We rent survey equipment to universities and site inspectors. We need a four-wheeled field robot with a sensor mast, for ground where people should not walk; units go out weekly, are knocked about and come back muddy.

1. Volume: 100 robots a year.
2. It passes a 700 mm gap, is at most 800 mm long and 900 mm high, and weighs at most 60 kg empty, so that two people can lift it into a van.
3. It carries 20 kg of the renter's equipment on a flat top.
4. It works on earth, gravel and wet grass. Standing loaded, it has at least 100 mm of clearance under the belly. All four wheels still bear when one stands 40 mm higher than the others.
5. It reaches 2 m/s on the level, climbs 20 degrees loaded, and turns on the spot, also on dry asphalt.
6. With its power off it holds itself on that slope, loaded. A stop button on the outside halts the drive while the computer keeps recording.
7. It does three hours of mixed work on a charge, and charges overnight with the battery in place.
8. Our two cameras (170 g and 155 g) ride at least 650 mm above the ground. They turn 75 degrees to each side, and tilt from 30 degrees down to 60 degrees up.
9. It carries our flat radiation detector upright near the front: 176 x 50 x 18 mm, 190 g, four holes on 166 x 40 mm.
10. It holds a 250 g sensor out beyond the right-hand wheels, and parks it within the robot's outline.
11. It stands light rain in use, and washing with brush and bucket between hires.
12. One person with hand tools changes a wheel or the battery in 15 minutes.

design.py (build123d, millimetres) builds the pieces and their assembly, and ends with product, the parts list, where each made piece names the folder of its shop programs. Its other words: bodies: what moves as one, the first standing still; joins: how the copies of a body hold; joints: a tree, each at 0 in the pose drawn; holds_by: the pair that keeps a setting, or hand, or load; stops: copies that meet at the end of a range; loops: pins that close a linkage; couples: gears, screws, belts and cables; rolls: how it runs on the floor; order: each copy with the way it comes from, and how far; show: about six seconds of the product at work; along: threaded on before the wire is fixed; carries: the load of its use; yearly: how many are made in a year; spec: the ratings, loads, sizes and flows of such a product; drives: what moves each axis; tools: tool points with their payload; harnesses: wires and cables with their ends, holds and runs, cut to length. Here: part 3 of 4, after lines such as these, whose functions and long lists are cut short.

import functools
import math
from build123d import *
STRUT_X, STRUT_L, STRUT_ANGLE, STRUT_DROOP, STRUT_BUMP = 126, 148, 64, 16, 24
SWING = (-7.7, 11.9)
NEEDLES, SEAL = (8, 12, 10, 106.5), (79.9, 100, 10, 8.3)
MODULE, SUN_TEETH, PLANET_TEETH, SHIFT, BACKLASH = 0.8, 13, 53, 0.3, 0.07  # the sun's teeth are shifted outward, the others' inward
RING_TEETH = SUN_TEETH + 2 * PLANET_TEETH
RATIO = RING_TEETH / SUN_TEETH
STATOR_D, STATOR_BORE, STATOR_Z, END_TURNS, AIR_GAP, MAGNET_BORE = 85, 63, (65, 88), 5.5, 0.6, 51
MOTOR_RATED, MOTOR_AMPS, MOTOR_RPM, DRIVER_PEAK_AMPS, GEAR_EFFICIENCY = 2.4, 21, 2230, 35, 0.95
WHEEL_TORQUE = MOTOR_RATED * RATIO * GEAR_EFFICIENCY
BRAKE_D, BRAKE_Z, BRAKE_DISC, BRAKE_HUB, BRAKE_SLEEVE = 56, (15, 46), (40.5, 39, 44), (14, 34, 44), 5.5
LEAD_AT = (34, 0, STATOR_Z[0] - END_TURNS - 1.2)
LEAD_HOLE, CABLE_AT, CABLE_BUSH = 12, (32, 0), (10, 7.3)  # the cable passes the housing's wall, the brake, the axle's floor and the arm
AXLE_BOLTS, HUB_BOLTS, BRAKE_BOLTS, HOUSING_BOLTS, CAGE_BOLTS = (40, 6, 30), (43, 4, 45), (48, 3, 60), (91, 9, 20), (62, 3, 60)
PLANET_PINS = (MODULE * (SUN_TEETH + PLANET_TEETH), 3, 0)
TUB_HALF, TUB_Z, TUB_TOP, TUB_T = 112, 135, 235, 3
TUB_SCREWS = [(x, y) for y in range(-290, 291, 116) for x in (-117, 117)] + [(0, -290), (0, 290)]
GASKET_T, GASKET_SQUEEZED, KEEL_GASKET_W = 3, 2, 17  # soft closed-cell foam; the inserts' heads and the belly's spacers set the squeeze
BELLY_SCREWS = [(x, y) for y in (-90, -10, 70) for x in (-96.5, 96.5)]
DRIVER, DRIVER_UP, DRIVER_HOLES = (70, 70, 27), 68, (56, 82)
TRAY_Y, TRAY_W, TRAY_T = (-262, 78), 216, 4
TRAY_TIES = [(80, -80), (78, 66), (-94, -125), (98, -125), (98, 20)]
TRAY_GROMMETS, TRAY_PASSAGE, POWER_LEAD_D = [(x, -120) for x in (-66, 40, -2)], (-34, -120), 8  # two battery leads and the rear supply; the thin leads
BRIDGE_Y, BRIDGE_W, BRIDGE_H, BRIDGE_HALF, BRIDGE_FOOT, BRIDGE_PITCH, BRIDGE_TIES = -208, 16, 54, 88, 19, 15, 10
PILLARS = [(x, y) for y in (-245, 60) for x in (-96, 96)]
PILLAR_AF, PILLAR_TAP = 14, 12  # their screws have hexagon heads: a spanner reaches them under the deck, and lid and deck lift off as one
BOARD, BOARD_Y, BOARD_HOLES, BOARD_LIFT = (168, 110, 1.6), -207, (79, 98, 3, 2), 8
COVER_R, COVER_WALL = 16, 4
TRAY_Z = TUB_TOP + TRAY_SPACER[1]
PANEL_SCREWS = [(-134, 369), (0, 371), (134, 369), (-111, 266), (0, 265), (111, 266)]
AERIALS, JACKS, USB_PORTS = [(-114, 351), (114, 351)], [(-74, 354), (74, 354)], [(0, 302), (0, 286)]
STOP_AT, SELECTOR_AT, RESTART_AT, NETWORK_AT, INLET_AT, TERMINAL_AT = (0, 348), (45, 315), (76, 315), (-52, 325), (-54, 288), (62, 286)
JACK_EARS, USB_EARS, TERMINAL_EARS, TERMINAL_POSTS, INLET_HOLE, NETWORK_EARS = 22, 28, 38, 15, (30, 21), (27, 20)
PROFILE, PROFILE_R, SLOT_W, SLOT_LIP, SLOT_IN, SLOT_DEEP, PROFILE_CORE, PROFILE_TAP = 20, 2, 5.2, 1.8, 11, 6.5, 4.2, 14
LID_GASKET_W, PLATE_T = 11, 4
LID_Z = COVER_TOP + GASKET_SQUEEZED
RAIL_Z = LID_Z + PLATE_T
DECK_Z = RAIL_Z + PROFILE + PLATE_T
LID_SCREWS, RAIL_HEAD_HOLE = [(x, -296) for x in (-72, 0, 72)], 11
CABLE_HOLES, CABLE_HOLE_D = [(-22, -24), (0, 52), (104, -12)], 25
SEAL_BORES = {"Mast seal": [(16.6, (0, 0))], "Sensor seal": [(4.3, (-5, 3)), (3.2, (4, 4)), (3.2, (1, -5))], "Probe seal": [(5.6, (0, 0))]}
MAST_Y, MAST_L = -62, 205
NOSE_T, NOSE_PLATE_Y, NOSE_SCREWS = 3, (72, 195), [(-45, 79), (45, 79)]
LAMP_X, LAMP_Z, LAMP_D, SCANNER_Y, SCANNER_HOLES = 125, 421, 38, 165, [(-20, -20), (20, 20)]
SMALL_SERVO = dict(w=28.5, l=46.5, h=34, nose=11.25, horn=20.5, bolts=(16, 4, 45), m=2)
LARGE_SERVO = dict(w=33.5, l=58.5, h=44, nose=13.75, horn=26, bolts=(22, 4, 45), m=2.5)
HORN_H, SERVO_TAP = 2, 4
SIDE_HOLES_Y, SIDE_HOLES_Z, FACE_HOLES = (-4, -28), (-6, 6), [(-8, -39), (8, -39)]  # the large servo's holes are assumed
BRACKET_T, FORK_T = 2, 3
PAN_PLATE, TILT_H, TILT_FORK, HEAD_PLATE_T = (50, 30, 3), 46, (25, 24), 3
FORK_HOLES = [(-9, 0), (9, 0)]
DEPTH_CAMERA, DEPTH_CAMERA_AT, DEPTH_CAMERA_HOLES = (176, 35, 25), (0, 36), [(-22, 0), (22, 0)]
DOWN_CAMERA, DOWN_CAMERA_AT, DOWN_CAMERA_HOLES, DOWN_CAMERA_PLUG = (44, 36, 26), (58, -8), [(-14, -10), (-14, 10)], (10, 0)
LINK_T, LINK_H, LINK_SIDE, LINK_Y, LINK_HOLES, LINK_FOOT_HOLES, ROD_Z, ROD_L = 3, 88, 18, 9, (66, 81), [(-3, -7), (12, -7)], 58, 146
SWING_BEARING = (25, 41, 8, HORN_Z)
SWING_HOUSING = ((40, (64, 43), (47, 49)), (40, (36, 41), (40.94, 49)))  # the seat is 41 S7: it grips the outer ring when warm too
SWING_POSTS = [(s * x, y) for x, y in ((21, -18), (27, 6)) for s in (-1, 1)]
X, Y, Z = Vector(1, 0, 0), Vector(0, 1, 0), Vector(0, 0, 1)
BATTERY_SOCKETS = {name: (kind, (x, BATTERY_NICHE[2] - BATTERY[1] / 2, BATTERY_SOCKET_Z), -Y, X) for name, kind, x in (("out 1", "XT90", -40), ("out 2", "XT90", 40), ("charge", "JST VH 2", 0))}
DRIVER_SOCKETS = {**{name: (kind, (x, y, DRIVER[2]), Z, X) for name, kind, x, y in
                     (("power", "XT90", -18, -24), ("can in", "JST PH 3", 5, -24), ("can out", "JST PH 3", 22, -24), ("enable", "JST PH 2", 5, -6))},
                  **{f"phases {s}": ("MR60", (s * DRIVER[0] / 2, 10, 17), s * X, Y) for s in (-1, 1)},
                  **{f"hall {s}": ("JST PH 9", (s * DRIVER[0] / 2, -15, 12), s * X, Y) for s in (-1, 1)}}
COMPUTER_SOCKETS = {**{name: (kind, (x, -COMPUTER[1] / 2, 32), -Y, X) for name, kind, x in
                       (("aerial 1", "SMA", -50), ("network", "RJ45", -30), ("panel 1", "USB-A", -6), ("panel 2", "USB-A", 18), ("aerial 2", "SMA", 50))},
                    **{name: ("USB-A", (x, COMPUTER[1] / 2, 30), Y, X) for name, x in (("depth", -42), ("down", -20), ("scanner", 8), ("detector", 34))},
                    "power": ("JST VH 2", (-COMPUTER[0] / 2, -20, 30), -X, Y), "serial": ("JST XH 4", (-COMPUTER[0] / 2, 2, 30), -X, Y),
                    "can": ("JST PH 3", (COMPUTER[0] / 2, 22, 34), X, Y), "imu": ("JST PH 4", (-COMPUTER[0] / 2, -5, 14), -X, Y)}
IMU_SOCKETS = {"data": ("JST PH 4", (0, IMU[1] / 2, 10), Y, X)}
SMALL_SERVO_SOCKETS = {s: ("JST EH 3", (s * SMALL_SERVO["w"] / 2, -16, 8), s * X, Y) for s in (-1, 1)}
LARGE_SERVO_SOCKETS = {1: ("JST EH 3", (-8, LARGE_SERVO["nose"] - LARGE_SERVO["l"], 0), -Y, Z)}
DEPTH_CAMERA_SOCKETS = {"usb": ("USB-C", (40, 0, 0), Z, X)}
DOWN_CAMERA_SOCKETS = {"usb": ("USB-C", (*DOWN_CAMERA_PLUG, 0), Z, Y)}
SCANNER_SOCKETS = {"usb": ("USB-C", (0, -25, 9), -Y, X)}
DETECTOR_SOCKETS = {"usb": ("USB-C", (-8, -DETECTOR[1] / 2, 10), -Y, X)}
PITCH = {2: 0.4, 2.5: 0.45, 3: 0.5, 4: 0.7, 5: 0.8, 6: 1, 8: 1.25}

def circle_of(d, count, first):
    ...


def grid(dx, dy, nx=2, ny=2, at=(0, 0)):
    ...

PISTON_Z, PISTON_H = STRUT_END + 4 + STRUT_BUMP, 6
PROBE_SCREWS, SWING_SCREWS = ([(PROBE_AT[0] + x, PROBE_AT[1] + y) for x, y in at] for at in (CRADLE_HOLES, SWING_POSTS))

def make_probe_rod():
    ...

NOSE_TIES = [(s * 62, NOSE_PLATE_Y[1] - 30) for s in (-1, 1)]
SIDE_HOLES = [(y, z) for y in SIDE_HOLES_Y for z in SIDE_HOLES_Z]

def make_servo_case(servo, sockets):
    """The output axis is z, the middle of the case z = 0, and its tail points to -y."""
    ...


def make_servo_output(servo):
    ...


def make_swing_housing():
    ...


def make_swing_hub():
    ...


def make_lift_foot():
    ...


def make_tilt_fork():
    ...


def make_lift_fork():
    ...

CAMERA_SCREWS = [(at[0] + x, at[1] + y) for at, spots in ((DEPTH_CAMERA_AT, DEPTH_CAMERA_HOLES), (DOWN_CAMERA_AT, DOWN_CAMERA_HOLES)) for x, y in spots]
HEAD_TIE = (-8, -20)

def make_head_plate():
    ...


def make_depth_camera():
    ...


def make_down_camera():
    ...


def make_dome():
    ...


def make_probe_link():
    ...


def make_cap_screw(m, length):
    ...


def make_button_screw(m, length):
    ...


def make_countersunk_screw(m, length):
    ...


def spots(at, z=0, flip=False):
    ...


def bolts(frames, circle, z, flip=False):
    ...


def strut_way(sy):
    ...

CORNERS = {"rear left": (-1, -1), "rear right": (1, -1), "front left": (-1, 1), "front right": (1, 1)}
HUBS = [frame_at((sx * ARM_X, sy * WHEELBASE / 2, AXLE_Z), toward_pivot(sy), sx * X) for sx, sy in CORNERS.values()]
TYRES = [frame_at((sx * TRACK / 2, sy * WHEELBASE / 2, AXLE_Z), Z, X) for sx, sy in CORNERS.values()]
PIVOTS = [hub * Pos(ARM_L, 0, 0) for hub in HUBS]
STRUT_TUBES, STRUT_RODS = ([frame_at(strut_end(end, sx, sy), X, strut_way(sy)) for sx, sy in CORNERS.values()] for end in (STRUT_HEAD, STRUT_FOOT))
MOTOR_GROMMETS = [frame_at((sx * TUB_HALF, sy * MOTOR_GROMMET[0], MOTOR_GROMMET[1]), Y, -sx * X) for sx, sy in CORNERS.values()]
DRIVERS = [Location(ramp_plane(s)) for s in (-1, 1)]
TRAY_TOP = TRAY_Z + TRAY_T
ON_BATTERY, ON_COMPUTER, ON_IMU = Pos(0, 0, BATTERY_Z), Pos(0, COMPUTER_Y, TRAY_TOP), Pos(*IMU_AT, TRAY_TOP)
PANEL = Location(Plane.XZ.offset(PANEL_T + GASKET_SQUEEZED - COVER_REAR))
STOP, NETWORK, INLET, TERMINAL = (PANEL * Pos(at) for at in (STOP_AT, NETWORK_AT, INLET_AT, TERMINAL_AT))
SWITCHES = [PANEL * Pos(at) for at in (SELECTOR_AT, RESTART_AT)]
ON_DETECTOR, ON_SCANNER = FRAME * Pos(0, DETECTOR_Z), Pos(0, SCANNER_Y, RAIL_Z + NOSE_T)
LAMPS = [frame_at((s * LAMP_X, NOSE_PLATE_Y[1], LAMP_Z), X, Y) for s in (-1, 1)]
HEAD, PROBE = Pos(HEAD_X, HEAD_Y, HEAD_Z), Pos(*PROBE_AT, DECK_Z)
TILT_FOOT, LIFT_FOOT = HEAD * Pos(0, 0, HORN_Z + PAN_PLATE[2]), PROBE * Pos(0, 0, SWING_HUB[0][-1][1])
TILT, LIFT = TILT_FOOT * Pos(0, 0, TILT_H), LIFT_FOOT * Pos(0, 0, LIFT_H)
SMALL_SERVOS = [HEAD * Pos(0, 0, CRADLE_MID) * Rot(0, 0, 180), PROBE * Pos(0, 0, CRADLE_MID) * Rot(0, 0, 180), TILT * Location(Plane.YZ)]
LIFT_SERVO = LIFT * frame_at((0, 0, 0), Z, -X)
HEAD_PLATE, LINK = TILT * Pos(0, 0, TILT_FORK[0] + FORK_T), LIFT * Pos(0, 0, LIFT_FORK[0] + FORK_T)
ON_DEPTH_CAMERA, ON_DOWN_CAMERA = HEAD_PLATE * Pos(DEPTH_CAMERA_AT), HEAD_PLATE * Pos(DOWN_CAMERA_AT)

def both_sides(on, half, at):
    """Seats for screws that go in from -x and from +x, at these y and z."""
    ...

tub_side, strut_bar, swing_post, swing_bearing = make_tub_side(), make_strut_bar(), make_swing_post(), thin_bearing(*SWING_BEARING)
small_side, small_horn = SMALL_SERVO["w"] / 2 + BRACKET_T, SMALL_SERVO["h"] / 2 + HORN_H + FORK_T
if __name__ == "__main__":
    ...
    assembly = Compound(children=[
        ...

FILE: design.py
        *[p * make_cap_screw(2, 6) for p in both_sides(TILT, small_horn, circle_of(*SMALL_SERVO["bolts"]))],  # Horn screw
        TILT * make_tilt_fork(),  # Tilt fork-1
        HEAD_PLATE * make_head_plate(),  # Head plate-1
        *[HEAD_PLATE * p * make_button_screw(3, 8) for p in spots(CAMERA_SCREWS, HEAD_PLATE_T)],  # Head screw
        *[HEAD_PLATE * p * make_button_screw(3, 6) for p in spots(FORK_HOLES, HEAD_PLATE_T)],  # Fork screw
        ON_DEPTH_CAMERA * make_depth_camera(),  # Depth camera-1
        ON_DOWN_CAMERA * make_down_camera(),  # Down camera-1
        ON_DOWN_CAMERA * Pos(0, 0, -DOWN_CAMERA[2] - 28) * make_dome(),  # Camera dome-1
        *[PROBE * p * swing_post for p in spots(SWING_POSTS)],  # Swing post
        *[p * make_button_screw(3, 10) for p in spots(SWING_SCREWS, DECK_Z - PLATE_T, True)],  # Swing post screw
        PROBE * make_swing_housing(),  # Swing housing-1
        *[PROBE * p * make_countersunk_screw(3, 10) for p in spots(SWING_POSTS, SWING_HOUSING[0][1][1])],  # Swing housing screw
        PROBE * Pos(0, 0, SWING_BEARING[3]) * swing_bearing[0],  # Swing bearing inner-1
        PROBE * Pos(0, 0, SWING_BEARING[3]) * swing_bearing[1],  # Swing bearing outer-1
        PROBE * make_swing_hub(),  # Swing hub-1
        LIFT_FOOT * make_lift_foot(),  # Lift foot-1
        *[p * make_cap_screw(2, 16) for p in bolts([LIFT_FOOT], SMALL_SERVO["bolts"], FORK_T)],  # Swing hub screw
        LIFT_SERVO * make_servo_case(LARGE_SERVO, LARGE_SERVO_SOCKETS),  # Lift servo case-1
        LIFT_SERVO * make_servo_output(LARGE_SERVO),  # Lift servo output-1
        LIFT * make_lift_fork(),  # Lift fork-1
        LINK * make_probe_link(),  # Probe link-1
        *[LINK * p * make_button_screw(3, 6) for p in spots(LINK_FOOT_HOLES, LINK_T)],  # Link screw
        LINK * Pos(LINK_SIDE, LINK_Y + LINK_T + PROFILE / 2, ROD_Z) * make_probe_rod(),  # Probe rod-1
    ])


# ---- The product
STEEL, C45, ALLOY_STEEL, BAR, SHEET, SECTION = "mild steel S235", "steel C45", "alloy steel 42CrMo4", "aluminium 6061-T6", "aluminium 5052-H32", "aluminium 6063-T6"
BRIGHT, BLACK, DARK = "aluminium", "#1d1d1f paint", "#3b3b3e paint"
MADE = {
    (STEEL, BLACK): ("Tub", "Tub side", "Tub rim", "Shaft collar", "Belly plate", "Battery cradle"),
    (C45, "steel"): ("Ring gear",),
    (ALLOY_STEEL, "steel"): ("Sun gear", "Planet gear"),
    ("structural steel S355", "zinc steel"): ("Mast washer", "Pan cradle", "Lift foot", "Probe link"),
    ("free-cutting steel 11SMnPb30", "zinc steel"): ("Pillar",),
    ("stainless steel 303", "stainless steel"): ("Pivot shaft", "Strut spacer"),
    ("stainless steel 304", BLACK): ("Strut bar",),
    ("PA6-GF30", "#2b2b2d plastic"): ("Rim",),
    ("HDPE", "#2b2b2d plastic"): ("Cover",),
    ("foam", "black foam"): ("Battery pad", "Lid gasket", "Keel gasket", "Belly gasket", "Panel gasket"),
    ("FR4", "green"): ("Power board",),
    (BAR, BRIGHT): ("Drum", "Hub cap", "Stator housing", "Carrier", "Planet cage", "Rotor hub", "Mast cap", "Swing hub"),
    (BAR, "black anodised aluminium"): ("Axle", "Swing housing"),
    (BAR, BLACK): ("Swing arm", "Arm hub"),
    (SECTION, BRIGHT): ("Rail", "Mast", "Short post", "Frame post", "Probe rod"),
    (SHEET, BRIGHT): ("Tray", "Loom bridge", "Left stay", "Right stay", "Pan plate", "Tilt foot", "Tilt fork", "Head plate", "Lift fork"),
    (SHEET, BLACK): ("Lid", "Nose bracket"),
    (SHEET, DARK): ("Deck", "Sensor frame"),
    (SHEET, "#8f8d88 paint"): ("Control panel",),
}
# Every screw without a lock nut goes in with medium threadlocker, which also seals its thread
STANDARD = {
    "ISO7380 M3x6": ("Board screw", "Inertial screw", "Driver screw", "Socket screw", "Fork screw", "Link screw"),
    "ISO7380 M3x8": ("Cover screw", "Panel screw", "Scanner screw", "Head screw"), "ISO7380 M3x12": ("Terminal screw",), "ISO7380 M3x10": ("Swing post screw", "Network screw"), "ISO7380 M3x22": ("Detector screw",),
    "ISO7380 M4x6": ("Bridge screw", "Spare screw"), "ISO7380 M4x8": ("Computer screw", "Nose screw", "Slot screw", "Frame screw", "Probe screw"),
    "ISO7380 M5x10": ("Rail screw",), "ISO7380 M5x12": ("Wheel screw",), "ISO7380 M5x16": ("Post screw", "Belly screw"), "ISO4017 M5x12": ("Pillar screw",),
    "ISO7380 M5x22": ("Axle screw",), "ISO7380 M5x20": ("Arm hub screw",), "ISO7380 M8x16": ("Pivot screw",),
    "ISO4762 M2x6": ("Horn screw",), "ISO4762 M2x8": ("Pan screw",), "ISO4762 M2.5x6": ("Lift horn screw", "Lift servo screw"), "ISO4762 M2.5x5": ("Servo screw",),
    "ISO4762 M2x16": ("Swing hub screw",), "ISO4762 M3x16": ("Housing screw",), "ISO4762 M3x40": ("Brake screw",), "ISO4762 M4x25": ("Cage screw",),
    "ISO4762 M3x10": ("Lid screw",), "ISO4762 M4x30": ("Drum screw", "Ledge screw"), "ISO4762 M5x10": ("Deck screw",), "ISO4762 M5x20": ("Mast cap screw", "Mast screw"),
    "ISO4762 M6x30": ("Lower strut screw",), "ISO4762 M6x10": ("Upper strut screw",), "ISO7089 M4": ("Washer",), "ISO7089 M5": ("Pillar shim",),
    "ISO10511 M3": ("Terminal nut",), "CLINCH M4": ("Cradle nut",),
    "ISO10642 M3x10": ("Swing housing screw",), "ISO10642 M3x16": ("Carrier screw",), "ISO4026 M5x5": ("Set screw",), "CLINCH M5": ("Clinch nut", "Belly nut"),
    "BEARING 608": ("Brake bearing inner", "Brake bearing outer"), "BEARING 6902": ("Rotor bearing inner", "Rotor bearing outer"),
    "BEARING 6003": ("Cap bearing inner", "Cap bearing outer"),
}


def xyz(v):
    return [round(c, 4) for c in Vector(v)]


def point(on, at=(0, 0, 0)):
    return xyz((on * Pos(at)).position)


def way(on, along):
    return xyz((on * Pos(along)).position - on.position)


def threads(d, z0, z1, at=((0, 0),), pitch=None, male=False, on=Plane.XY):
    return [{"male": male, "d": d, "pitch": pitch or PITCH[d], "from": point(on.location, (x, y, z0)), "to": point(on.location, (x, y, z1))} for x, y in at]


def sold(name, material, finish, grams, threads=(), **more):
    return {"bought": name, "material": material, "finish": finish, "grams": grams, **({"threads": threads} if threads else {}), **more}


MOTOR = f"frameless torque motor 85 x 23, bore 51, {MOTOR_RATED} N m, Hall sensors and thermistor, wound for 24 V, {MOTOR_AMPS} A, {MOTOR_RPM} rpm idle, 250 W"
BRAKE = "spring-applied holding brake 1.5 N m, 24 V, bore 8, 56 x 31 with its friction flange"
WHEEL_BEARING, TURRET_BEARING = "thin section bearing 80 x 100 x 10, radial, 15 kN, sealed", "thin section bearing 25 x 41 x 8, four-point, 2.9 kN, sealed"
STRUT = "gas spring strut 8/18 with counter chamber and oil damper, charged to order, bushed eyes 10, stroke 40, length 164, 75 N at ride height, 10 N/mm"
TYRE = "chevron tyre 235 x 140 for a 128 mm rim, with foam insert"
SERVO = "bus servo XM430-W350 with idler, 12 V, 4.1 N m stall, 46 rpm"
BIG_SERVO = "bus servo XM540-W270 with idler, 12 V, 10.6 N m stall, 30 rpm"
STOP_BUTTON = "emergency stop button 22 mm, 28 mm head, twist release, 2 NC, 10 A"
SELECTOR, BUTTON = "lit selector switch 19 mm, 2 positions, 5 A 36 V, 12 V lamp", "lit push button 19 mm, 1 NO, 5 A 36 V, 12 V lamp"
CHARGE_INLET, POSTS = "snap-in panel socket with two Powerpole contacts, 15 A", "double binding post on a panel base, 4 mm, 10 A"
FISHEYE = "USB camera with fisheye lens, 5 V 2 W"
BOUGHT = {
    "Stator": sold(MOTOR, "laminated silicon steel", "steel", 291), "Windings": sold(MOTOR, "copper, potted", "copper", 170),
    "Rotor": sold(MOTOR, "steel ring with neodymium magnets", "nickel", 191), "Hall board": sold(MOTOR, "glass-epoxy board", "green", 4),
    "Needle bearing": sold("drawn cup needle bearing HK0810, 8 x 12 x 10", "bearing steel 100Cr6", "steel", 3),
    "Drum bearing inner": sold(WHEEL_BEARING, "bearing steel 100Cr6", "steel", 63), "Drum bearing outer": sold(WHEEL_BEARING, "bearing steel 100Cr6", "steel", 89),
    "Swing bearing inner": sold(TURRET_BEARING, "bearing steel 100Cr6", "steel", 14), "Swing bearing outer": sold(TURRET_BEARING, "bearing steel 100Cr6", "steel", 22),
    "Shaft seal": sold("rotary shaft seal DIN 3760 A 80 x 100 x 10, nbr", "rubber", "black rubber", 62),
    "Brake": sold(BRAKE, STEEL, "zinc steel", 340), "Brake disc": sold(BRAKE, "steel hub with friction lining", "dark grey", 25),
    "Key": sold("parallel key DIN 6885 A 2 x 2 x 8", C45, "steel", 0.24),
    "Planet pin": sold("hardened dowel pin 8 h6 x 24, steel, 60 HRC, ground", "bearing steel 100Cr6", "steel", 9.4),
    "Thrust washer": sold("hardened thrust washer AS0821, 8 x 21 x 1", "spring steel", "steel", 2.3),
    "Cable bush": sold("rubber cable grommet sleeve for a 10 mm hole, 25 long", "rubber", "black rubber", 1.4),
    "Insert": sold("headed heat-set insert M3, brass, 4 long for a 4 mm hole, head 6 x 2", "brass C360", "brass", 0.5, threads(3, GASKET_SQUEEZED, -COVER_WALL)),
    "Belly spacer": sold("round spacer 5.3 x 10 x 2, brass", "brass C360", "nickel", 1),
    "Swing post": sold("hexagon standoff M3 x 40, female-female, aluminium", BAR, "black anodised aluminium", 2.5, threads(3, 0, 9) + threads(3, 40, 31)),
    "Strut washer": sold("large washer 6.4 x 18 x 1.6, stainless", "stainless steel 304", "stainless steel", 2.8),
    "Wheel washer": sold("large washer 5.3 x 15 x 1.2, stainless", "stainless steel 304", "stainless steel", 1.5),
    "Tray spacer": sold("round spacer 5.3 x 10 x 7, brass", "brass C360", "nickel", 3.3),
    "Pivot bush": sold("flanged plain bush 20 x 23 x 16.5, flange 30, plastic", "filled pa6 with solid lubricant", "dark grey plastic", 3),
    "Pivot washer": sold("large washer 8.4 x 30 x 2.5, stainless", "stainless steel 304", "stainless steel", 13),
    "Strut tube": sold(STRUT, STEEL, BLACK, 75), "Strut rod": sold(STRUT, C45, "blackened steel", 55),
    "Tyre": sold(TYRE, "rubber NR", "#47484a rubber", 870), "Tyre insert": sold(TYRE, "foam", "grey foam", 150),
    **{name: sold(f"split cable entry seal for a 25 mm hole, one cable {d}", "rubber", "black rubber", 4) for name, d in (("Motor grommet", CABLE_BUSH[1]), ("Tray grommet", POWER_LEAD_D))},
    "Deck grommet": sold("rubber grommet 25 x 20 x 4", "rubber", "black rubber", 3),
    **{name: sold("split cable entry seal for a 25 mm hole, cables " + " and ".join(str(d) for d, _ in bores), "rubber", "black rubber", 4) for name, bores in SEAL_BORES.items()},
    "Battery": sold("LiFePO4 battery pack 8S 25.6 V 15 Ah, 60 A, with protection circuit, thermistor, two outlets fused 30 A and a charge port fused 7.5 A", "ABS", "blue plastic", 4200),
    "Motor driver": sold(f"dual brushless motor driver 24 V, 2 x 25 A, {DRIVER_PEAK_AMPS} A peak, CAN, Hall and thermistor inputs, brake outputs, torque-off input",
                         BAR, BLACK, 220, threads(3, 0, 3, grid(*DRIVER_HOLES))),
    "Computer": sold("fanless box computer 12 V 18 W with WLAN, CAN and serial port", BAR, BLACK, 800),
    "Inertial unit": sold("nine-axis inertial sensor 5 V 0.3 W", "ABS", "orange plastic", 18),
    "Standoff": sold("hexagon standoff M3 x 8, male-female, brass", "brass C360", "nickel", 1.6, threads(3, 0, -5, male=True) + threads(3, BOARD_LIFT, 2)),
    "Aerial": sold("stubby WLAN aerial 2.4 GHz, M10 stud, SMA socket", "ABS", "#2c2d30 plastic", 30, threads(10, 0, -12, pitch=1, male=True)),
    "Stud nut": sold("panel nut M10 x 1", "brass C360", "nickel", 2, threads(10, 0, 3, pitch=1)),
    "Switch nut": sold("panel nut M19 x 1", "brass C360", "nickel", 3, threads(19, 0, 3, pitch=1)),
    "Ring nut": sold("panel nut M22 x 1.5, plastic", "PA6", "grey plastic", 2, threads(22, 0, 5, pitch=1.5)),
    "Stop body": sold(STOP_BUTTON, "PA6", "#e8b820 plastic", 12, threads(22, 0, -13, pitch=1.5, male=True)), "Stop head": sold(STOP_BUTTON, "PA6", "#d42a1c plastic", 9),
    "Stop plate": sold(STOP_BUTTON, "PA6", "black plastic", 1), "Stop contacts": sold(STOP_BUTTON, "PA6", "grey plastic", 17),
    "Main switch": sold(SELECTOR, "PA6", "black plastic", 18, threads(19, 0, -30, pitch=1, male=True)), "Main switch knob": sold(SELECTOR, "PC", "#2fb98a plastic", 1),
    "Restart button": sold(BUTTON, "PA6", "#3a4a78 plastic", 18, threads(19, 0, -30, pitch=1, male=True)), "Restart lens": sold(BUTTON, "PC", "#9fdcff plastic", 1),
    "Network socket": sold("flanged RJ45 panel coupler with tethered sealing cap", "PA6", "#999ca2 plastic", 22),
    "Power jack": sold("DC panel socket 5.5 x 2.1 with flange, 12 V 3 A", "PA6", "nickel", 6, threads(3, -2, -8, grid(JACK_EARS, 0))),
    "USB socket": sold("USB-A panel socket with lead", "PVC", "grey plastic", 10, threads(3, -2, -8, grid(USB_EARS, 0))),
    "Charge inlet": sold(CHARGE_INLET, "PA6", "black plastic", 9), "Plus pole": sold(CHARGE_INLET, "PC", "#b02418 plastic", 4), "Minus pole": sold(CHARGE_INLET, "PC", "black plastic", 4),
    "Jack cap": sold("rubber sealing cap for a DC panel socket with 8 mm nose", "rubber", "black rubber", 0.8),
    "USB cap": sold("rubber sealing plug for a USB-A socket, flange 20 x 12", "rubber", "black rubber", 1.7),
    "Inlet cap": sold("rubber sealing cap for a panel socket with two Powerpole contacts", "rubber", "black rubber", 5),
    "Terminal base": sold(POSTS, "ABS", "black plastic", 4), "Plus post": sold(POSTS, "brass C360", "#d8323a plastic", 6), "Minus post": sold(POSTS, "brass C360", "black plastic", 6),
    "Rail nut": sold("T-slot nut for profile, slot 5, M5, steel", STEEL, "zinc steel", 2, threads(5, 0.8, -3.7)),
    "Slot nut": sold("T-slot nut for profile, slot 5, M4, steel", STEEL, "zinc steel", 2, threads(4, 0.8, -3.7)),
    "Detector": sold("flat radiation detector module, USB, 5 V 0.5 W", "ABS", "#1c1c1e plastic", 190),
    "Lamp": sold("LED spot lamp 12 V 3 W on an M10 stud, with two 2.8 tabs", BAR, BLACK, 45, threads(10, 0, -10, pitch=1, male=True)),
    "Scanner": sold("laser scanner 240 degrees, 5.6 m, USB, 5 V 2.5 W", "PC", "black plastic", 160, threads(3, 0, 6, SCANNER_HOLES)),
    "Star knob": sold("star knob 32 with stud M5 x 12", "PA6", "black plastic", 12, threads(5, 0, -12, male=True)),
    "Servo case": sold(SERVO, BAR, "black plastic", 76, [t for s in (-1, 1) for t in threads(2.5, s * SMALL_SERVO["w"] / 2, s * (SMALL_SERVO["w"] / 2 - SERVO_TAP), SIDE_HOLES, on=Plane.YZ)]),
    "Servo output": sold(SERVO, BAR, BRIGHT, 10, [t for s in (-1, 1) for t in threads(2, s * (SMALL_SERVO["h"] / 2 + HORN_H), s * (SMALL_SERVO["h"] / 2 - 2), circle_of(*SMALL_SERVO["bolts"]))]),
    "Lift servo case": sold(BIG_SERVO, BAR, "black plastic", 155, [t for s in (-1, 1) for t in threads(2.5, s * LARGE_SERVO["h"] / 2, s * (LARGE_SERVO["h"] / 2 - SERVO_TAP), FACE_HOLES)]),
    "Lift servo output": sold(BIG_SERVO, BAR, BRIGHT, 16, [t for s in (-1, 1) for t in threads(2.5, s * (LARGE_SERVO["h"] / 2 + HORN_H), s * (LARGE_SERVO["h"] / 2 - 2), circle_of(*LARGE_SERVO["bolts"]))]),
    "Depth camera": sold("RGB-D depth camera bar, USB, 5 V 2.5 W", "ABS", "#1c1c1e plastic", 170, threads(3, 0, -7, DEPTH_CAMERA_HOLES)),
    "Down camera": sold(FISHEYE, BAR, BRIGHT, 140, threads(3, 0, -7, DOWN_CAMERA_HOLES)), "Camera dome": sold(FISHEYE, "glass", "black plastic", 15),
}


def copies(name, first, last):
    return [f"{name}-{k}" for k in range(first, last + 1)]


def nth(name, k, each):
    """The copies of the k-th of several like sub-assemblies."""
    return copies(name, (k - 1) * each + 1, k * each)


def put(what, come=None, travel=60):
    return {"put": [what] if isinstance(what, str) else what, **({"from": xyz(come), "travel": travel} if come is not None else {})}


def led_in(what, *moves):
    return {"put": what, "path": [xyz(move) for move in moves]}


def group(name, come, travel, *steps):
    return [{"group": name, "steps": list(steps)}, put("@" + name, come, travel)]


def hinge(name, on, moves, at, axis, span=None, **more):
    return {"name": name, "type": "hinge", "on": on, "moves": moves, "at": at, "axis": xyz(axis), **({"range": list(span)} if span else {}), **more}

def corner(k, name):
    """Bodies, joints and steps of one arm with its strut, hub motor and wheel."""
    (sx, sy), hub = CORNERS[name], HUBS[k - 1]
    out = sx * X
    one = lambda piece: f"{piece}-{k}"
    some = lambda *pieces, **counts: [one(p) for p in pieces] + [c for p, n in counts.items() for c in nth(p.replace("_", " "), k, n)]
    arm, wheel, rotor, tube, rod = (f"{name} {part}" for part in ("arm", "wheel", "rotor", "strut", "strut rod"))
    planets = list(zip((f"{name} planet {i}" for i in (1, 2, 3)), some(Planet_gear=3), some(Needle_bearing=3), circle_of(*PLANET_PINS)))
    bushes, washers = some(Pivot_bush=2), some(Thrust_washer=6)
    rings = lambda which: some(f"{which} bearing inner", f"{which} bearing outer")
    return {
        "bodies": {
            arm: some("Swing arm", "Arm hub", "Axle", "Cable bush", "Drum bearing inner", "Cap bearing inner", "Rotor bearing outer", "Brake bearing outer", "Stator housing", "Stator",
                      "Windings", "Hall board", "Brake", "Carrier", "Planet cage", "Strut spacer", "Strut washer", "Lower strut screw", Arm_hub_screw=4, Axle_screw=AXLE_BOLTS[1],
                      Housing_screw=HOUSING_BOLTS[1], Carrier_screw=HOUSING_BOLTS[1], Brake_screw=3, Cage_screw=3, Planet_pin=3) + bushes + washers,
            wheel: some("Drum", "Shaft seal", "Drum bearing outer", "Cap bearing outer", "Ring gear", "Hub cap", "Rim", "Tyre", "Tyre insert", Drum_screw=6, Wheel_washer=5, Wheel_screw=5),
            rotor: some("Rotor hub", "Rotor", "Sun gear", "Rotor bearing inner", "Brake bearing inner", "Key", "Brake disc"),
            tube: some("Strut tube"), rod: some("Strut rod"), **{body: [gear, needles] for body, gear, needles, _ in planets}},
        # Bearings, bushes and the seal are drawn at their nominal sizes, and get their tightness from their makers' tolerances; the wheel's outer rings also get
        # retaining compound, and the ring gear's faces flange sealant; the gears run in grease, and sealed bearings keep motor and brake dry
        "joins": [*([*some(a, b), how] for a, b, how in (
            ("Shaft seal", "Drum", "press"), ("Drum bearing outer", "Drum", "press"), ("Cap bearing outer", "Hub cap", "press"), ("Sun gear", "Rotor hub", "press"),
            ("Rotor bearing inner", "Rotor hub", "press"), ("Brake bearing inner", "Sun gear", "press"),
            ("Stator", "Stator housing", "glue"), ("Rotor", "Rotor hub", "glue"), ("Cable bush", "Axle", "press"), ("Tyre", "Rim", "glue"))),
            *([c, one("Carrier"), "press"] for c in some(Planet_pin=3)), *([c, one("Arm hub"), "press"] for c in bushes),
            *([needles, gear, "press"] for _, gear, needles, _ in planets)],
        "joints": [
            hinge(arm, "frame", arm, point(PIVOTS[k - 1]), sy * X, SWING, holds_by=some("Strut tube", "Strut rod")),
            hinge(tube, "frame", tube, point(STRUT_TUBES[k - 1]), X),
            {"name": rod, "type": "slide", "on": tube, "moves": rod, "at": point(STRUT_TUBES[k - 1], (0, 0, PISTON_Z)), "axis": xyz(strut_way(sy)), "range": [-STRUT_BUMP, STRUT_DROOP]},
            hinge(wheel, arm, wheel, point(TYRES[k - 1]), -X), hinge(rotor, arm, rotor, point(hub, (0, 0, STATOR_Z[0])), -X),
            *(hinge(body, arm, body, point(hub, (x, y, NEEDLES[3] + NEEDLES[2] / 2)), -X) for body, _, _, (x, y) in planets)],
        "loops": [{"between": [rod, arm], "at": point(STRUT_RODS[k - 1]), "axis": xyz(X)}],
        "stops": [{"joint": arm, "at": end, "between": some("Strut rod", "Strut tube")} for end in SWING],
        "couples": [*({"follows": body, "drive": wheel, "ratio": RING_TEETH / PLANET_TEETH, "between": [gear, one("Ring gear")]} for body, gear, _, _ in planets),
                    {"follows": rotor, "drive": planets[0][0], "ratio": -PLANET_TEETH / SUN_TEETH, "between": [one("Sun gear"), planets[0][1]]}],
        # Rated torque holds to 1.4 m/s, where a wheel gives 250 W; speed is the idle speed
        "drives": [{"joint": wheel, "by": some("Stator", "Rotor"), "rated": round(WHEEL_TORQUE), "peak": round(WHEEL_TORQUE * DRIVER_PEAK_AMPS / MOTOR_AMPS),
                    "speed": round(6 * MOTOR_RPM / RATIO, -1), "brake": True}],
        "order": [
            *group(f"{name} drive", out, 120,
                   put(one("Stator housing")), put(some("Stator", "Windings", "Hall board"), out),
                   *group(f"{name} rotor set", out, 90, put(one("Rotor hub")), put(one("Sun gear"), out, 90), put(one("Rotor"), out), put(rings("Rotor"), out), put(rings("Brake"), -out)),
                   *group(f"{name} carrier", out, 40, put(one("Carrier")), put(some(Planet_pin=3), out)), put(some(Carrier_screw=HOUSING_BOLTS[1]), out),
                   led_in(some("Key"), way(hub, 8 * X), -40 * out), put(some("Brake", "Brake disc"), -out), put(some(Brake_screw=3), -out),
                   put(one("Axle"), -out), put(some(Housing_screw=HOUSING_BOLTS[1]), -out, 80), put(washers[:3], out),
                   *(step for body, gear, needles, _ in planets for step in group(f"{body} set", out, 40, put(gear), put(needles, out))),
                   put(washers[3:], out), put(one("Planet cage"), out), put(some(Cage_screw=3), out),
                   *group(f"{name} drum", -out, 140, put(one("Drum")), put(rings("Drum"), out, 110), put(one("Shaft seal"), -out)),
                   put(one("Ring gear"), out), *group(f"{name} cap", out, 40, put(one("Hub cap")), put(rings("Cap"), -out)),
                   put(some(Drum_screw=6), out), put(one("Swing arm"), -out), put(some(Axle_screw=AXLE_BOLTS[1]), -out), put(one("Cable bush"), -out),
                   *group(f"{name} pivot", out, 160, put(one("Arm hub")), put(bushes[1], out)),
                   put(bushes[0], -out), put(some(Arm_hub_screw=4), -out),
                   *group(f"{name} strut set", -out, 40, put(some("Strut tube", "Strut rod")), put(one("Strut spacer"), out)),
                   put(one("Strut washer"), -out), put(one("Lower strut screw"), -out)),
            put(one("Pivot washer"), out, 130), put(one("Pivot screw"), out, 150),
            put(f"Strut washer-{k + 4}", out, 200), put(one("Upper strut screw"), out, 200)],
        "wheel": [*group(f"{name} tyre", out, 150, put(one("Rim")), put(some("Tyre", "Tyre insert"), out, 150)), put(some(Wheel_washer=5), out), put(some(Wheel_screw=5), out)],
    }


RUNNING_GEAR = [corner(k, name) for k, name in enumerate(CORNERS, 1)]


def of_corners(key):
    return [item for part in RUNNING_GEAR for item in part[key]]


def servo_pair(k):
    return [f"Servo case-{k}", f"Servo output-{k}"]


def from_both_sides(name, first, each, across=X):
    return [put(copies(name, first, first + each - 1), -across, 15), put(copies(name, first + each, first + 2 * each - 1), across, 15)]


KEEL_INSERTS, LID_INSERTS, INSERTS = len(TUB_SCREWS), len(TUB_SCREWS + LID_SCREWS), len(TUB_SCREWS + LID_SCREWS + PANEL_SCREWS)
ORDER = [
    put("Tub-1"), put("Tub side-1", -X), put("Tub side-2", X), put(copies("Strut bar", 1, 2), X, 270),
    *(put(f"Shaft collar-{k}", sx * X) for k, (sx, _) in enumerate(CORNERS.values(), 1)), put("Tub rim-1", Z),
    *(led_in([f"Belly nut-{k}"], 8 * Z, -0.4 * x * X, 120 * Z) for k, (x, _) in enumerate(BELLY_SCREWS, 1)),
    *(led_in([f"Clinch nut-{k}"], -6 * Z, -0.4 * x * X, 60 * Z) for k, (x, _) in enumerate(PILLARS, 1)),
    *(put(f"Motor grommet-{k}", way(on, -Z), 20) for k, on in enumerate(MOTOR_GROMMETS, 1)),
    put(copies("Pivot shaft", 1, 2), X, 340), put(copies("Set screw", 1, 4), Z),
    *(step for k, on in enumerate(DRIVERS, 1) for step in (led_in([f"Motor driver-{k}"], way(on, 32 * Z), 100 * Z), put(nth("Driver screw", k, 4), way(on, -Z), 20))),
    put("Keel gasket-1", Z),
    *group("cover", Z, 60, put("Cover-1"), put(copies("Insert", 1, KEEL_INSERTS), -Z), put(copies("Insert", KEEL_INSERTS + 1, LID_INSERTS), Z),
           put(copies("Insert", LID_INSERTS + 1, INSERTS), -Y)),
    put(copies("Cover screw", 1, KEEL_INSERTS), -Z, 12), *of_corners("order"), put(copies("Tray spacer", 1, 4), Z, 180),
    *group("tray", Z, 170, put("Tray-1"), put("Deck grommet-4", Z), put(copies("Standoff", 1, 6), Z), put("Power board-1", Z), put(copies("Board screw", 1, 6), Z),
           put(["Computer-1", "Inertial unit-1", "Loom bridge-1"], Z), put(copies("Washer", 1, 4), Z),
           put(copies("Computer screw", 1, 4) + copies("Inertial screw", 1, 2) + copies("Bridge screw", 1, 2), Z)),
    put(copies("Pillar", 1, 4), Z, 180), put(copies("Tray grommet", 1, 3), Z, 20), put("Panel gasket-1", -Y),
    *group("panel", -Y, 70, put("Control panel-1"), put(copies("Aerial", 1, 2), -Y), put(copies("Stud nut", 1, 2), Y),
           put(["Stop plate-1", "Stop body-1", "Stop head-1"], -Y), put("Ring nut-1", Y), put("Network socket-1", -Y), put(copies("Network screw", 1, 4), -Y),
           put(["Main switch-1", "Main switch knob-1"], -Y), put(["Restart button-1", "Restart lens-1"], -Y), put(copies("Switch nut", 1, 2), Y),
           put("Stop contacts-1", Y), put(copies("Power jack", 1, 2) + copies("USB socket", 1, 2), Y), put(copies("Socket screw", 1, 8), -Y),
           put(["Charge inlet-1", "Plus pole-1", "Minus pole-1"], -Y), put(["Terminal base-1", "Plus post-1", "Minus post-1"], -Y), put(copies("Terminal screw", 1, 2), -Y),
           put(copies("Terminal nut", 1, 6), Y)),
    put(copies("Panel screw", 1, 6), -Y), put(copies("Jack cap", 1, 2) + copies("USB cap", 1, 2) + ["Inlet cap-1"], -Y),
    put("Lid gasket-1", Z), put(copies("Pillar shim", 1, 4), Z),
    *group("lid", Z, 60, put("Lid-1"),
           *(step for k in (1, 2) for step in group(f"rail {k}", Z, 40, put(f"Rail-{k}"), put([f"Rail nut-{2 * k - 1}", f"Rail nut-{2 * k + 3}"], -Y, 100),
                                                    put([f"Rail nut-{2 * k}", f"Rail nut-{2 * k + 4}"], Y, 100))),
           put(copies("Rail screw", 1, 4), -Z),
           *group("nose", Z, 60, put("Nose bracket-1"), put(copies("Lamp", 1, 2), Y), put(copies("Stud nut", 3, 4), -Y), put("Scanner-1", Z), put(copies("Scanner screw", 1, 2), -Z)),
           put(copies("Washer", 5, 6), Z), put(copies("Nose screw", 1, 2), Z)),
    put([f"{name}-1" for name in SEAL_BORES], Z, 20),
    put(copies("Pillar screw", 1, 4) + copies("Lid screw", 1, 3), Z),
    *group("deck", Z, 80, put("Deck-1"), put(copies("Deck grommet", 1, 3), Z), put(["Mast-1", *copies("Short post", 1, 2)], Z),
           *(step for k, side, s in ((1, "Left", 1), (2, "Right", -1)) for step in group(
               f"post {k}", Z, 220, put(f"Frame post-{k}"), put(f"Slot nut-{2 * k - 1}", Z), put(f"Slot nut-{2 * k}", Z), put(f"{side} stay-1", s * X), put(nth("Slot screw", k, 2), s * X))),
           put(copies("Post screw", 1, 4), -Z), put("Mast washer-1", -Z), put("Mast screw-1", -Z),
           put(copies("Swing post", 1, 4), Z), put(copies("Swing post screw", 1, 4), -Z),
           *group("swing servo", Y, 90, put("Pan cradle-2"), put(copies("Cradle nut", 3, 4), Z), put(servo_pair(2), Z), *from_both_sides("Servo screw", 5, 2)),
           *group("turret", Z, 40, put("Swing housing-1"), put(["Swing bearing inner-1", "Swing bearing outer-1"], Z), put("Swing hub-1", Z)),
           put(copies("Swing housing screw", 1, 4), Z), put("Lift foot-1", Z), put(copies("Swing hub screw", 1, 4), Z), put(copies("Probe screw", 1, 2), -Z),
           *group("probe", Z, 60, put(["Lift servo case-1", "Lift servo output-1"]), put("Lift fork-1", Z), *from_both_sides("Lift horn screw", 1, 4),
                  put("Probe link-1", Z), put(copies("Link screw", 1, 2), Z, 110),
                  *group("rod", Y, 40, put("Probe rod-1"), put("Slot nut-6", -Z), put("Slot nut-5", -Z)), put(copies("Slot screw", 5, 6), -Y)),
           *from_both_sides("Lift servo screw", 1, 2),
           *group("detector", Y, 60, put("Sensor frame-1"), put("Detector-1", -Y), put(copies("Detector screw", 1, 4), -Y)),
           put(copies("Washer", 7, 8), -Y, 30), put(copies("Frame screw", 1, 2), -Y, 30),
           put("Slot nut-7", Z), put(copies("Spare screw", 1, 3), -Y, 12), put("Mast cap-1", Z), put("Mast cap screw-1", Z, 80)),
    put(copies("Deck screw", 1, 4), Z),
    *group("head", Z, 80, put("Pan cradle-1"), put(copies("Cradle nut", 1, 2), Z), put("Clinch nut-5", Y), put(servo_pair(1), Z), *from_both_sides("Servo screw", 1, 2),
           put("Pan plate-1", Z), put("Tilt foot-1", Z), put(copies("Pan screw", 1, 4), Z), put(servo_pair(3), Z), *from_both_sides("Servo screw", 9, 2, Y),
           put("Tilt fork-1", Z), *from_both_sides("Horn screw", 1, 4),
           *group("cameras", Z, 90, put("Head plate-1"), put("Depth camera-1", -Z), put(["Down camera-1", "Camera dome-1"], -Z), put(copies("Head screw", 1, 4), Z)),
           put(copies("Fork screw", 1, 2), Z)),
    put("Star knob-1", -Y), put(copies("Ledge screw", 1, 2), -Z),
    *group("battery", -Z, 115, put("Belly plate-1"), put("Battery cradle-1", Z), put("Belly gasket-1", Z), put(copies("Belly spacer", 1, 6), Z),
           put("Battery-1", Z), put("Battery pad-1", Z)),
    put(copies("Belly screw", 1, 6), -Z),
    *of_corners("wheel"),
]


# ---- Wiring
# Rails: VBAT1 and VBAT2, 25.6 V 26 A each, from the battery's two outlets, which are fused 30 A inside it; VM1 and VM2, 23 A each, through relays K1 and K2
# to the rear and the front driver; VKEY and VSW 2.7 A (F1 4 A) through the main switch; from VSW +12V (6 A module, 2.7 A drawn) to computer and lamps, and
# +12V_USER (2 A, short-proof) to the outlets; VSERVO (F2 7.5 A, relay K3) to +12V_HEAD and +12V_PROBE (6 A modules, 8 A for seconds); 5 V from the computer's USB ports.
# The stop button's first contact, the main switch and the watchdog each drop K1 to K3, and only the restart button brings them back. The stop button's second contact
# cuts RUN, and with it ENABLE1 and ENABLE2, so the drivers lose their torque and the brakes fall.
# Hub motors with Hall sensors, thermistor and brake: two to each driver, by the motor harnesses; the drivers hang on the computer's CAN bus.
# Servos with their encoders: the board's one-wire bus, by Mast, Tilt lead and Probe, each lead behind a resettable fuse of 2.6 A.
# Cameras, scanner, detector: USB. Inertial unit: its own port.
# The leads under the lid have slack to lift it 120 mm and pull their plugs, and hook-and-loop ties; the battery's have slack to set it on the floor.
def plug(copy, on, socket, **more):
    kind, at, out, row = socket
    return {"on": copy, "by": kind, "at": point(on, at), "out": way(on, out), "row": way(on, row), **more}


def tail(copy, by, on, at, **more):
    """Wires that leave the back of a part."""
    return {"on": copy, "by": by, "at": point(on, at), "out": way(on, -Z), "row": way(on, X), **more}


def on_board(ref, **more):
    return {"board": "Power board-1", "ref": ref, "keyed": "label", **more}


def on_computer(name, **more):
    return plug("Computer-1", ON_COMPUTER, COMPUTER_SOCKETS[name], **more)


def on_driver(k, name, **more):
    return plug(f"Motor driver-{k}", DRIVERS[k - 1], DRIVER_SOCKETS[name], keyed="label", **more)


def on_servo(k, side, **more):
    return plug(f"Servo case-{k}", SMALL_SERVOS[k - 1], SMALL_SERVO_SOCKETS[side], **more)


def tie(copy, at, along, **more):
    return {"tie": copy, "at": xyz(at), "along": xyz(along), **more}


def pillar_tie(k, z, d):
    x, y = PILLARS[k - 1]
    return tie(f"Pillar-{k}", (x - math.copysign(0.6 * PILLAR_AF + d / 2, x), y, z), Z)


def bridge_tie(k, d):
    return tie("Loom bridge-1", (*grid(BRIDGE_PITCH, 0, BRIDGE_TIES, at=(0, BRIDGE_Y))[k], TRAY_TOP + BRIDGE_H + BRACKET_T + d / 2), Y)


def tray_tie(k, d):
    return tie("Tray-1", (*TRAY_TIES[k], TRAY_TOP + d / 2), Y)


def tray_grip(k):
    return {"by": f"Tray grommet-{k}", "at": [*TRAY_GROMMETS[k - 1], TRAY_Z + TRAY_T / 2], "along": xyz(Z), "after": f"Tray grommet-{k}"}


def seal(name, bore=0):
    at = Vector(CABLE_HOLES[list(SEAL_BORES).index(name)]) + Vector(*SEAL_BORES[name][bore][1], LID_Z + PLATE_T / 2)
    return {"by": f"{name}-1", "at": xyz(at), "along": xyz(Z), "after": f"{name}-1"}


def wires(a, b, size, *rows, first=1):
    """Rows of net, colour and amps, from pin first of a to pin 1 of b and onward."""
    return [[net, f"{a}.{first + k}", f"{b}.{k + 1}", f"{size} {colour}", amps] for k, (net, colour, amps) in enumerate(rows)]


def pair(a, b, size, net, amps, back="GND", first=1):
    return wires(a, b, size, (net, "red", amps), (back, "black", amps), first=first)


def power_pair(net, amps):
    return wires("a", "b", "6 mm2 PTFE", ("GND", "black", amps), (net, "red", amps))


def servo_bus(rail, a="a", b="b", first=1):
    return wires(a, b, "AWG22 silicone", ("GND", "black", 2), (rail, "red", 2), ("DATA", "white", 0.01), first=first)


def ready_made(kind, d, a="a", b="b", amps=0.5):
    return [{"kind": kind, "d": d, "from": a, "to": b, "amps": amps}]


def lead(name, after, a, b, via, holds=None, cover=None, **conductors):
    """A harness with two ends."""
    return {"name": name, "after": after, "ends": {"a": a, "b": b}, "holds": holds or {}, "runs": [{"via": ["a", *via, "b"], **({"cover": cover} if cover else {})}], **conductors}


def motor_harness(k, name):
    (sx, sy), hub, grommet = CORNERS[name], HUBS[k - 1], MOTOR_GROMMETS[k - 1]
    driver, coil, at = (sy + 3) // 2, hub * Rot(0, 0, 120), lambda x, y, z: [sx * x, sy * y, z]
    phases = [(f"{phase}{k}", colour, MOTOR_AMPS) for phase, colour in zip("UVW", ("yellow", "green", "blue"))]
    sensors = [(f"{line}{k}", colour, 0.02) for line, colour in zip(("HALL_5V", "HALL_0V", "HALL_A", "HALL_B", "HALL_C", "NTC", "NTC_0V"),
                                                                    ("red", "black", "white", "grey", "violet", "orange", "brown"))]
    later = {"fitted_in_place": True, "after": f"Upper strut screw-{k}"}
    return {"name": f"Motor {name}", "after": f"Brake screw-{3 * k}",
            "ends": {"motor": tail(f"Hall board-{k}", "lead", hub, LEAD_AT, row=way(hub, Y), pitch=0.8),
                     "brake": {"on": f"Brake-{k}", "by": "lead", "at": point(coil, (BRAKE_D / 2, 0, 30)), "out": way(coil, (0.6, -0.8, 0)), "row": way(hub, Z), "pitch": 1.2},
                     "phases": on_driver(driver, f"phases {sx * sy}", **later), "hall": on_driver(driver, f"hall {sx * sy}", **later)},
            # The wires are potted in the bush, which seals the hub
            "holds": {"fork": {"at": point(hub, (*CABLE_AT, 18)), "along": way(hub, Z)},
                      "axle": {"by": f"Cable bush-{k}", "at": point(hub, (*CABLE_AT, 0)), "along": way(hub, Z), "after": f"Cable bush-{k}"},
                      "tub": {"by": f"Motor grommet-{k}", "at": point(grommet, (0, 0, TUB_T / 2)), "along": way(grommet, Z), "after": later["after"]}},
            "runs": [["motor", 42, "fork"], ["brake", 80, point(hub, (12, 30, 34)), point(hub, (29, 13, 32)), "fork"],
                     {"via": ["fork", 18, "axle", 155, at(119, 190, 130), at(121, 158, 140), at(131, 138, 168), at(129, 142, 195), "tub"], "cover": "sleeve"},
                     ["tub", 70, "phases"], ["tub", 84, "hall"]],
            "wires": [*wires("motor", "phases", "AWG12 PTFE", *phases), *wires("motor", "hall", "AWG28 PTFE", *sensors, first=4),
                      *pair("hall", "brake", "AWG26 PTFE", f"BRAKE{k}", 0.4, f"BRAKE_LOW{k}", 8)]}


CAN_BUS = wires("a", "b", "AWG24", ("CAN_H", "yellow", 0.05), ("CAN_L", "green", 0.05), ("GND", "black", 0.05))
IN_TUB, ON_PANEL, BEHIND_PANEL, ON_LID, ON_DECK, ON_MAST = "Pillar-4", "Terminal nut-6", "Panel screw-6", "@lid", "@deck", "Star knob-1"
HARNESSES = [
    *(motor_harness(k, name) for k, name in enumerate(CORNERS, 1)),
    *(lead(f"Battery lead {k}", IN_TUB, on_board(ref), plug("Battery-1", ON_BATTERY, BATTERY_SOCKETS[f"out {k}"], keyed="label"),
           [112, "t", 230, [s * 44, -124, 216], [s * 62, -106, 204], [s * 98, -106, 200], [s * 100, -106, 156], [s * 62, -110, 150]], {"t": tray_grip(k)}, "sleeve", wires=power_pair(f"VBAT{k}", 26))
      for k, ref, s in ((1, "J1", -1), (2, "J11", 1))),
    lead("Rear supply", IN_TUB, on_board("J2"), on_driver(1, "power"), [112, "t", 52], {"t": tray_grip(3)}, "sleeve", wires=power_pair("VM1", 23)),
    lead("Front supply", IN_TUB, on_board("J3"), on_driver(2, "power"), [145, [74, -146, 312], "t1", 147, "t2", 149, [60, 100, 244], [0, 108, 232]],
         {"t1": tray_tie(0, 8), "t2": tray_tie(1, 8)}, "sleeve", wires=power_pair("VM2", 23)),
    {"name": "Enable", "after": IN_TUB, "ends": {"board": on_board("J12"), "rear": on_driver(1, "enable"), "front": on_driver(2, "enable")},
     "holds": {"t1": tray_tie(3, 3), "t2": tray_tie(4, 3)},
     "runs": [["board", 75, "t1"], {"via": ["t1", 146, "t2", 215, [106, 85, 248], [50, 135, 225], "front"], "cover": "twisted"},
              {"via": ["board", 265, [50, -140, 280], [20, -100, 268], [-30, -108, 268], [*TRAY_PASSAGE, TRAY_Z], "rear"], "cover": "twisted"}],
     "wires": pair("board", "rear", "AWG24", "ENABLE1", 0.01) + pair("board", "front", "AWG24", "ENABLE2", 0.01, first=3)},
    lead("Front bus", IN_TUB, on_computer("can"), on_driver(2, "can in"), [220, [76, 50, 280], [62, 112, 258], [12, 120, 212]], cover="twisted", wires=CAN_BUS),
    lead("Rear bus", "Driver screw-8", on_driver(2, "can out"), on_driver(1, "can in"), [140, [50, 112, 204], [96, 92, 204], "t1", 111, "t2", 170, [96, -92, 204], [30, -104, 204]],
         {f"t{k}": {"by": "tape", "on": "Tub side-2", "at": [TUB_HALF - TUB_T - 1.6, y, 210], "along": xyz(Y)} for k, y in ((1, 55), (2, -55))}, "twisted", wires=CAN_BUS),
    lead("Inertial lead", IN_TUB, on_computer("imu"), plug("Inertial unit-1", ON_IMU, IMU_SOCKETS["data"]), [60], cover="twisted",
         wires=wires("a", "b", "AWG26", ("IMU_5V", "red", 0.06), ("GND", "black", 0.06), ("IMU_TX", "white", 0.01), ("IMU_RX", "green", 0.01))),
    {"name": "Computer", "after": IN_TUB,
     "ends": {"supply": on_board("J6"), "link": on_board("J7"), "power": on_computer("power"), "serial": on_computer("serial")},
     "holds": {"t": tray_tie(2, 6)},
     "runs": [["supply", 137, [-82, -200, 282], "t"], ["link", 157, [-74, -215, 286], [-86, -170, 276], "t"], ["t", 122, [-82, -60, 272], "power"], ["t", 150, [-88, -50, 276], "serial"]],
     "wires": pair("supply", "power", "AWG18", "+12V", 2.2) + wires("link", "serial", "AWG26", ("GND", "black", 0.01), ("TXD", "white", 0.01), ("RXD", "green", 0.01), ("DTR", "yellow", 0.01))},
    # Controls and Outlets are soldered to the loose panel on the bench
    {"name": "Controls", "after": ON_PANEL,
     "ends": {"board": on_board("J4", after=BEHIND_PANEL), "main": tail("Main switch-1", "solder", SWITCHES[0], (0, 0, -30), pitch=4),
              "restart": tail("Restart button-1", "solder", SWITCHES[1], (0, 0, -30), pitch=4), "stop": tail("Stop contacts-1", "ferrule", STOP, (0, -5, -47), pitch=8)},
     "holds": {"fork": {"at": [19, -252, 298], "along": xyz(Z)}},
     "runs": [{"via": ["board", 27, "fork"], "cover": "ties"}, ["fork", 75, "main"], ["fork", 105, [52, -262, 322], "restart"], ["fork", 75, "stop"]],
     "wires": wires("board", "main", "AWG20", ("VKEY", "brown", 2.7), ("VSW", "orange", 2.7), ("+12V_LAMP", "red", 0.02), ("GND", "black", 0.02))
     + wires("board", "restart", "AWG22", ("SAFE", "blue", 0.2), ("ARMED", "yellow", 0.2), ("HEAD", "red", 0.02), ("GND", "black", 0.02), first=5)
     + wires("board", "stop", "AWG22", ("VSW", "orange", 0.2), ("SAFE", "blue", 0.2), ("ARMED", "yellow", 0.02), ("RUN", "violet", 0.02), first=9)},
    {"name": "Outlets", "after": ON_PANEL,
     "ends": {"board": on_board("J5", after=BEHIND_PANEL), **{f"jack{k}": tail(f"Power jack-{k}", "solder", PANEL, (*at, -18), pitch=5) for k, at in enumerate(JACKS, 1)},
              **{pole: tail(f"{pole} post-1", "solder", TERMINAL, (s * TERMINAL_POSTS / 2, 0, -12)) for pole, s in (("Plus", 1), ("Minus", -1))}},
     "holds": {"fork": {"at": [-18, -252, 292], "along": xyz(Z)}, "posts": {"at": [TERMINAL_AT[0], -292, TERMINAL_AT[1]], "along": xyz(Y)}},
     "runs": [{"via": ["board", 28, "fork"], "cover": "ties"}, ["fork", 140, [-40, -266, 350], "jack1"], ["fork", 190, [10, -246, 364], [60, -275, 360], "jack2"],
              ["fork", 155, [8, -230, 326], [48, -250, 300], "posts"], ["posts", 34, "Plus"], ["posts", 34, "Minus"]],
     "wires": [*pair("board", "jack1", "AWG22", "+12V_USER", 2), *pair("board", "jack2", "AWG22", "+12V_USER", 2, first=3),
               ["+12V_USER", "board.5", "Plus.1", "AWG22 red", 2], ["GND", "board.6", "Minus.1", "AWG22 black", 2]]},
    {"name": "Charge lead", "after": BEHIND_PANEL,
     "ends": {"battery": plug("Battery-1", ON_BATTERY, BATTERY_SOCKETS["charge"]), **{pole: tail(f"{pole} pole-1", "lead", INLET, (4 * s, 0, -22)) for pole, s in (("Plus", 1), ("Minus", -1))}},
     "holds": {"t": bridge_tie(3, 5.4), "fork": {"at": [INLET_AT[0], -282, INLET_AT[1]], "along": xyz(Y)}},
     "runs": [{"via": ["battery", 350, [-4, -108, 165], [-20, -112, 200], [-30, -160, 222], [-44, -140, 228], [*TRAY_PASSAGE, TRAY_Z], [-36, -135, 290], "t", 85, "fork"], "cover": "sleeve"},
              ["fork", 34, "Plus"], ["fork", 34, "Minus"]],
     "wires": [["CHARGE", "battery.1", "Plus.1", "AWG18 silicone red", 5], ["GND", "battery.2", "Minus.1", "AWG18 silicone black", 5]]},
    *(lead(f"Aerial lead {k}", BEHIND_PANEL, plug(f"Aerial-{k}", PANEL, ("SMA", (*at, -12), -Z, X)), on_computer(f"aerial {k}"), [135, [0.72 * at[0], -262, 322], "t", 145], {"t": bridge_tie(1 - k, 2.6)},
           cables=ready_made("coax", 2.5, amps=0.01)) for k, at in enumerate(AERIALS, 1)),
    lead("Network lead", BEHIND_PANEL, plug("Network socket-1", NETWORK, ("RJ45", (0, 0, -24), -Z, X)), on_computer("network"), [90, "t", 135], {"t": bridge_tie(2, 4.2)},
         cables=ready_made("Cat6", 4, amps=0.01)),
    *(lead(f"Panel USB {k}", BEHIND_PANEL, tail(f"USB socket-{k}", "lead", PANEL, (*at, -30)), on_computer(f"panel {k}"), [100, "t", 132], {"t": bridge_tie(3 + k, 4.2)},
           cables=ready_made("USB cable", 4)) for k, at in enumerate(USB_PORTS, 1)),
    {"name": "Lamps", "after": BEHIND_PANEL,
     "ends": {"board": on_board("J10"), **{f"lamp{k}": tail(f"Lamp-{k}", "spade 2.8", on, (0, 0, -10), pitch=5.5, after=ON_LID) for k, on in enumerate(LAMPS, 1)}},
     "holds": {"t": bridge_tie(1, 4.4), "front": pillar_tie(3, 340, 4.4), "lid": seal("Sensor seal"), "fork": {"at": [-14, 84, RAIL_Z + 12], "along": xyz(Y)},
               **{f"t{k}": tie("Nose bracket-1", (*at, RAIL_Z + NOSE_T + 1.7), X, after=ON_LID) for k, at in enumerate(NOSE_TIES, 1)}},
     "runs": [{"via": ["board", 70, "t", 290, [-82, 20, 312], "front", 215, [-72, 100, 372], [-45, 125, 355], [-18, 85, 350], "lid", 42, "fork"], "cover": "braid"},
              ["fork", 105, [-38, 140, 406], "t1", 82, "lamp1"], ["fork", 120, [10, 102, 405], [38, 140, 406], "t2", 82, "lamp2"]],
     "wires": pair("board", "lamp1", "AWG22", "+12V_LAMP", 0.25, "LAMP_LOW") + pair("board", "lamp2", "AWG22", "+12V_LAMP", 0.25, "LAMP_LOW", 3)},
    lead("Scanner lead", BEHIND_PANEL, on_computer("scanner"), plug("Scanner-1", ON_SCANNER, SCANNER_SOCKETS["usb"], after=ON_LID),
         [280, [8, 160, 305], [5, 75, 350], "lid", 78, [2, 76, 414]], {"lid": seal("Sensor seal", 1)}, cables=ready_made("USB cable", 3.2)),
    lead("Detector lead", BEHIND_PANEL, on_computer("detector"), plug("Detector-1", ON_DETECTOR, DETECTOR_SOCKETS["usb"], after=ON_DECK),
         [285, [32, 158, 305], [10, 62, 345], "lid", 119, [0, 48, 420]], {"lid": seal("Sensor seal", 2)}, cables=ready_made("USB cable", 3.2, amps=0.1)),
    {"name": "Probe", "after": BEHIND_PANEL,
     "ends": {"board": on_board("J9"), "swing": on_servo(2, -1, after=ON_DECK), "lift": plug("Lift servo case-1", LIFT_SERVO, LARGE_SERVO_SOCKETS[1], after=ON_DECK)},
     "holds": {"t": bridge_tie(8, 5.6), "lid": seal("Probe seal")},
     "runs": [{"via": ["board", 70, "t", 310, [70, -130, 345], [125, -75, 330], [108, -25, 335], "lid"], "cover": "braid"},
              {"via": ["lid", 145, [108, -12, 420], [146, 15, 440], [148, 48, 450], "swing"], "cover": "twisted"},
              {"via": ["lid", 165, [104, -14, 420], [125, -40, 445], [118, -38, 481], "lift"], "cover": "twisted"}],
     "wires": servo_bus("SWING", "board", "swing") + servo_bus("LIFT", "board", "lift", 4)},
    {"name": "Mast", "after": BEHIND_PANEL,
     "ends": {"board": on_board("J8"), "usb1": on_computer("depth"), "usb2": on_computer("down"), "pan": on_servo(1, 1, after=ON_MAST),
              "depth": plug("Depth camera-1", ON_DEPTH_CAMERA, DEPTH_CAMERA_SOCKETS["usb"], after=ON_MAST, exit=xyz(-Y)),
              "down": plug("Down camera-1", ON_DOWN_CAMERA, DOWN_CAMERA_SOCKETS["usb"], after=ON_MAST, exit=xyz(-X))},
     "holds": {"t": bridge_tie(7, 3.6), "fork": {"at": [*CABLE_HOLES[0], 368], "along": xyz(Z)}, "lid": seal("Mast seal"),
               **{name: tie("Mast-1", (-PROFILE, MAST_Y, z), Z, after=ON_DECK) for name, z in (("low", 505), ("high", 560))},
               "head": tie("Head plate-1", point(HEAD_PLATE, (*HEAD_TIE, HEAD_PLATE_T + 8.5)), Y, after=ON_MAST)},
     "runs": [["board", 70, "t", 320, [40, -130, 350], [35, -60, 330], [-5, -35, 320], "fork"],
              ["usb1", 270, [-42, 135, 300], [-30, 20, 322], "fork"], ["usb2", 270, [-20, 135, 300], [-20, 20, 322], "fork"],
              # Above the mast's upper tie the cover is a loose fabric sleeve of this size, and the conduit's lower end is potted
              {"via": ["fork", 28, "lid", 120, [*CABLE_HOLES[0], DECK_Z], "low", 55, "high", 345, [-20, -115, 660], [-12, -135, 750], "head"], "cover": "conduit 12"},
              ["high", 150, [-32, -42, 660], "pan"], ["head", 85, "depth"], ["head", 90, "down"]],
     "wires": servo_bus("HEAD", "board", "pan"), "cables": ready_made("USB robot cable", 3.5, "usb1", "depth") + ready_made("USB robot cable", 3.5, "usb2", "down")},
    lead("Tilt lead", ON_MAST, on_servo(1, -1), on_servo(3, -1), [115, [38, -30, 700], [26, -58, 722]], cover="twisted", wires=servo_bus("HEAD")),
]

product = {
    "name": "Four-wheeled field robot with sensor mast",
    "yearly": 100,
    "pieces": {**{name: {"folder": name.lower().replace(" ", "_"), "material": material, "finish": finish} for (material, finish), names in MADE.items() for name in names},
               **{name: {"bought": size, **({"finish": "stainless steel"} if size.startswith("ISO") else {})} for size, names in STANDARD.items() for name in names}, **BOUGHT},
    "bodies": {
        "frame": ["Tub-1"],
        **{body: members for part in RUNNING_GEAR for body, members in part["bodies"].items()},
        "neck": ["Servo output-1", "Pan plate-1", "Tilt foot-1", "Servo case-3", *copies("Pan screw", 1, 4), *copies("Servo screw", 9, 12)],
        "head": ["Servo output-3", "Tilt fork-1", "Head plate-1", "Depth camera-1", "Down camera-1", "Camera dome-1", *copies("Horn screw", 1, 8), *copies("Head screw", 1, 4),
                 *copies("Fork screw", 1, 2)],
        "probe turret": ["Servo output-2", "Swing hub-1", "Swing bearing inner-1", "Lift foot-1", "Lift servo case-1", *copies("Swing hub screw", 1, 4), *copies("Lift servo screw", 1, 4)],
        "probe": ["Lift servo output-1", "Lift fork-1", "Probe link-1", "Probe rod-1", *copies("Lift horn screw", 1, 8), *copies("Link screw", 1, 2),
                  *copies("Slot nut", 5, 6), *copies("Slot screw", 5, 6)],
        "stop button": ["Stop head-1"],
    },
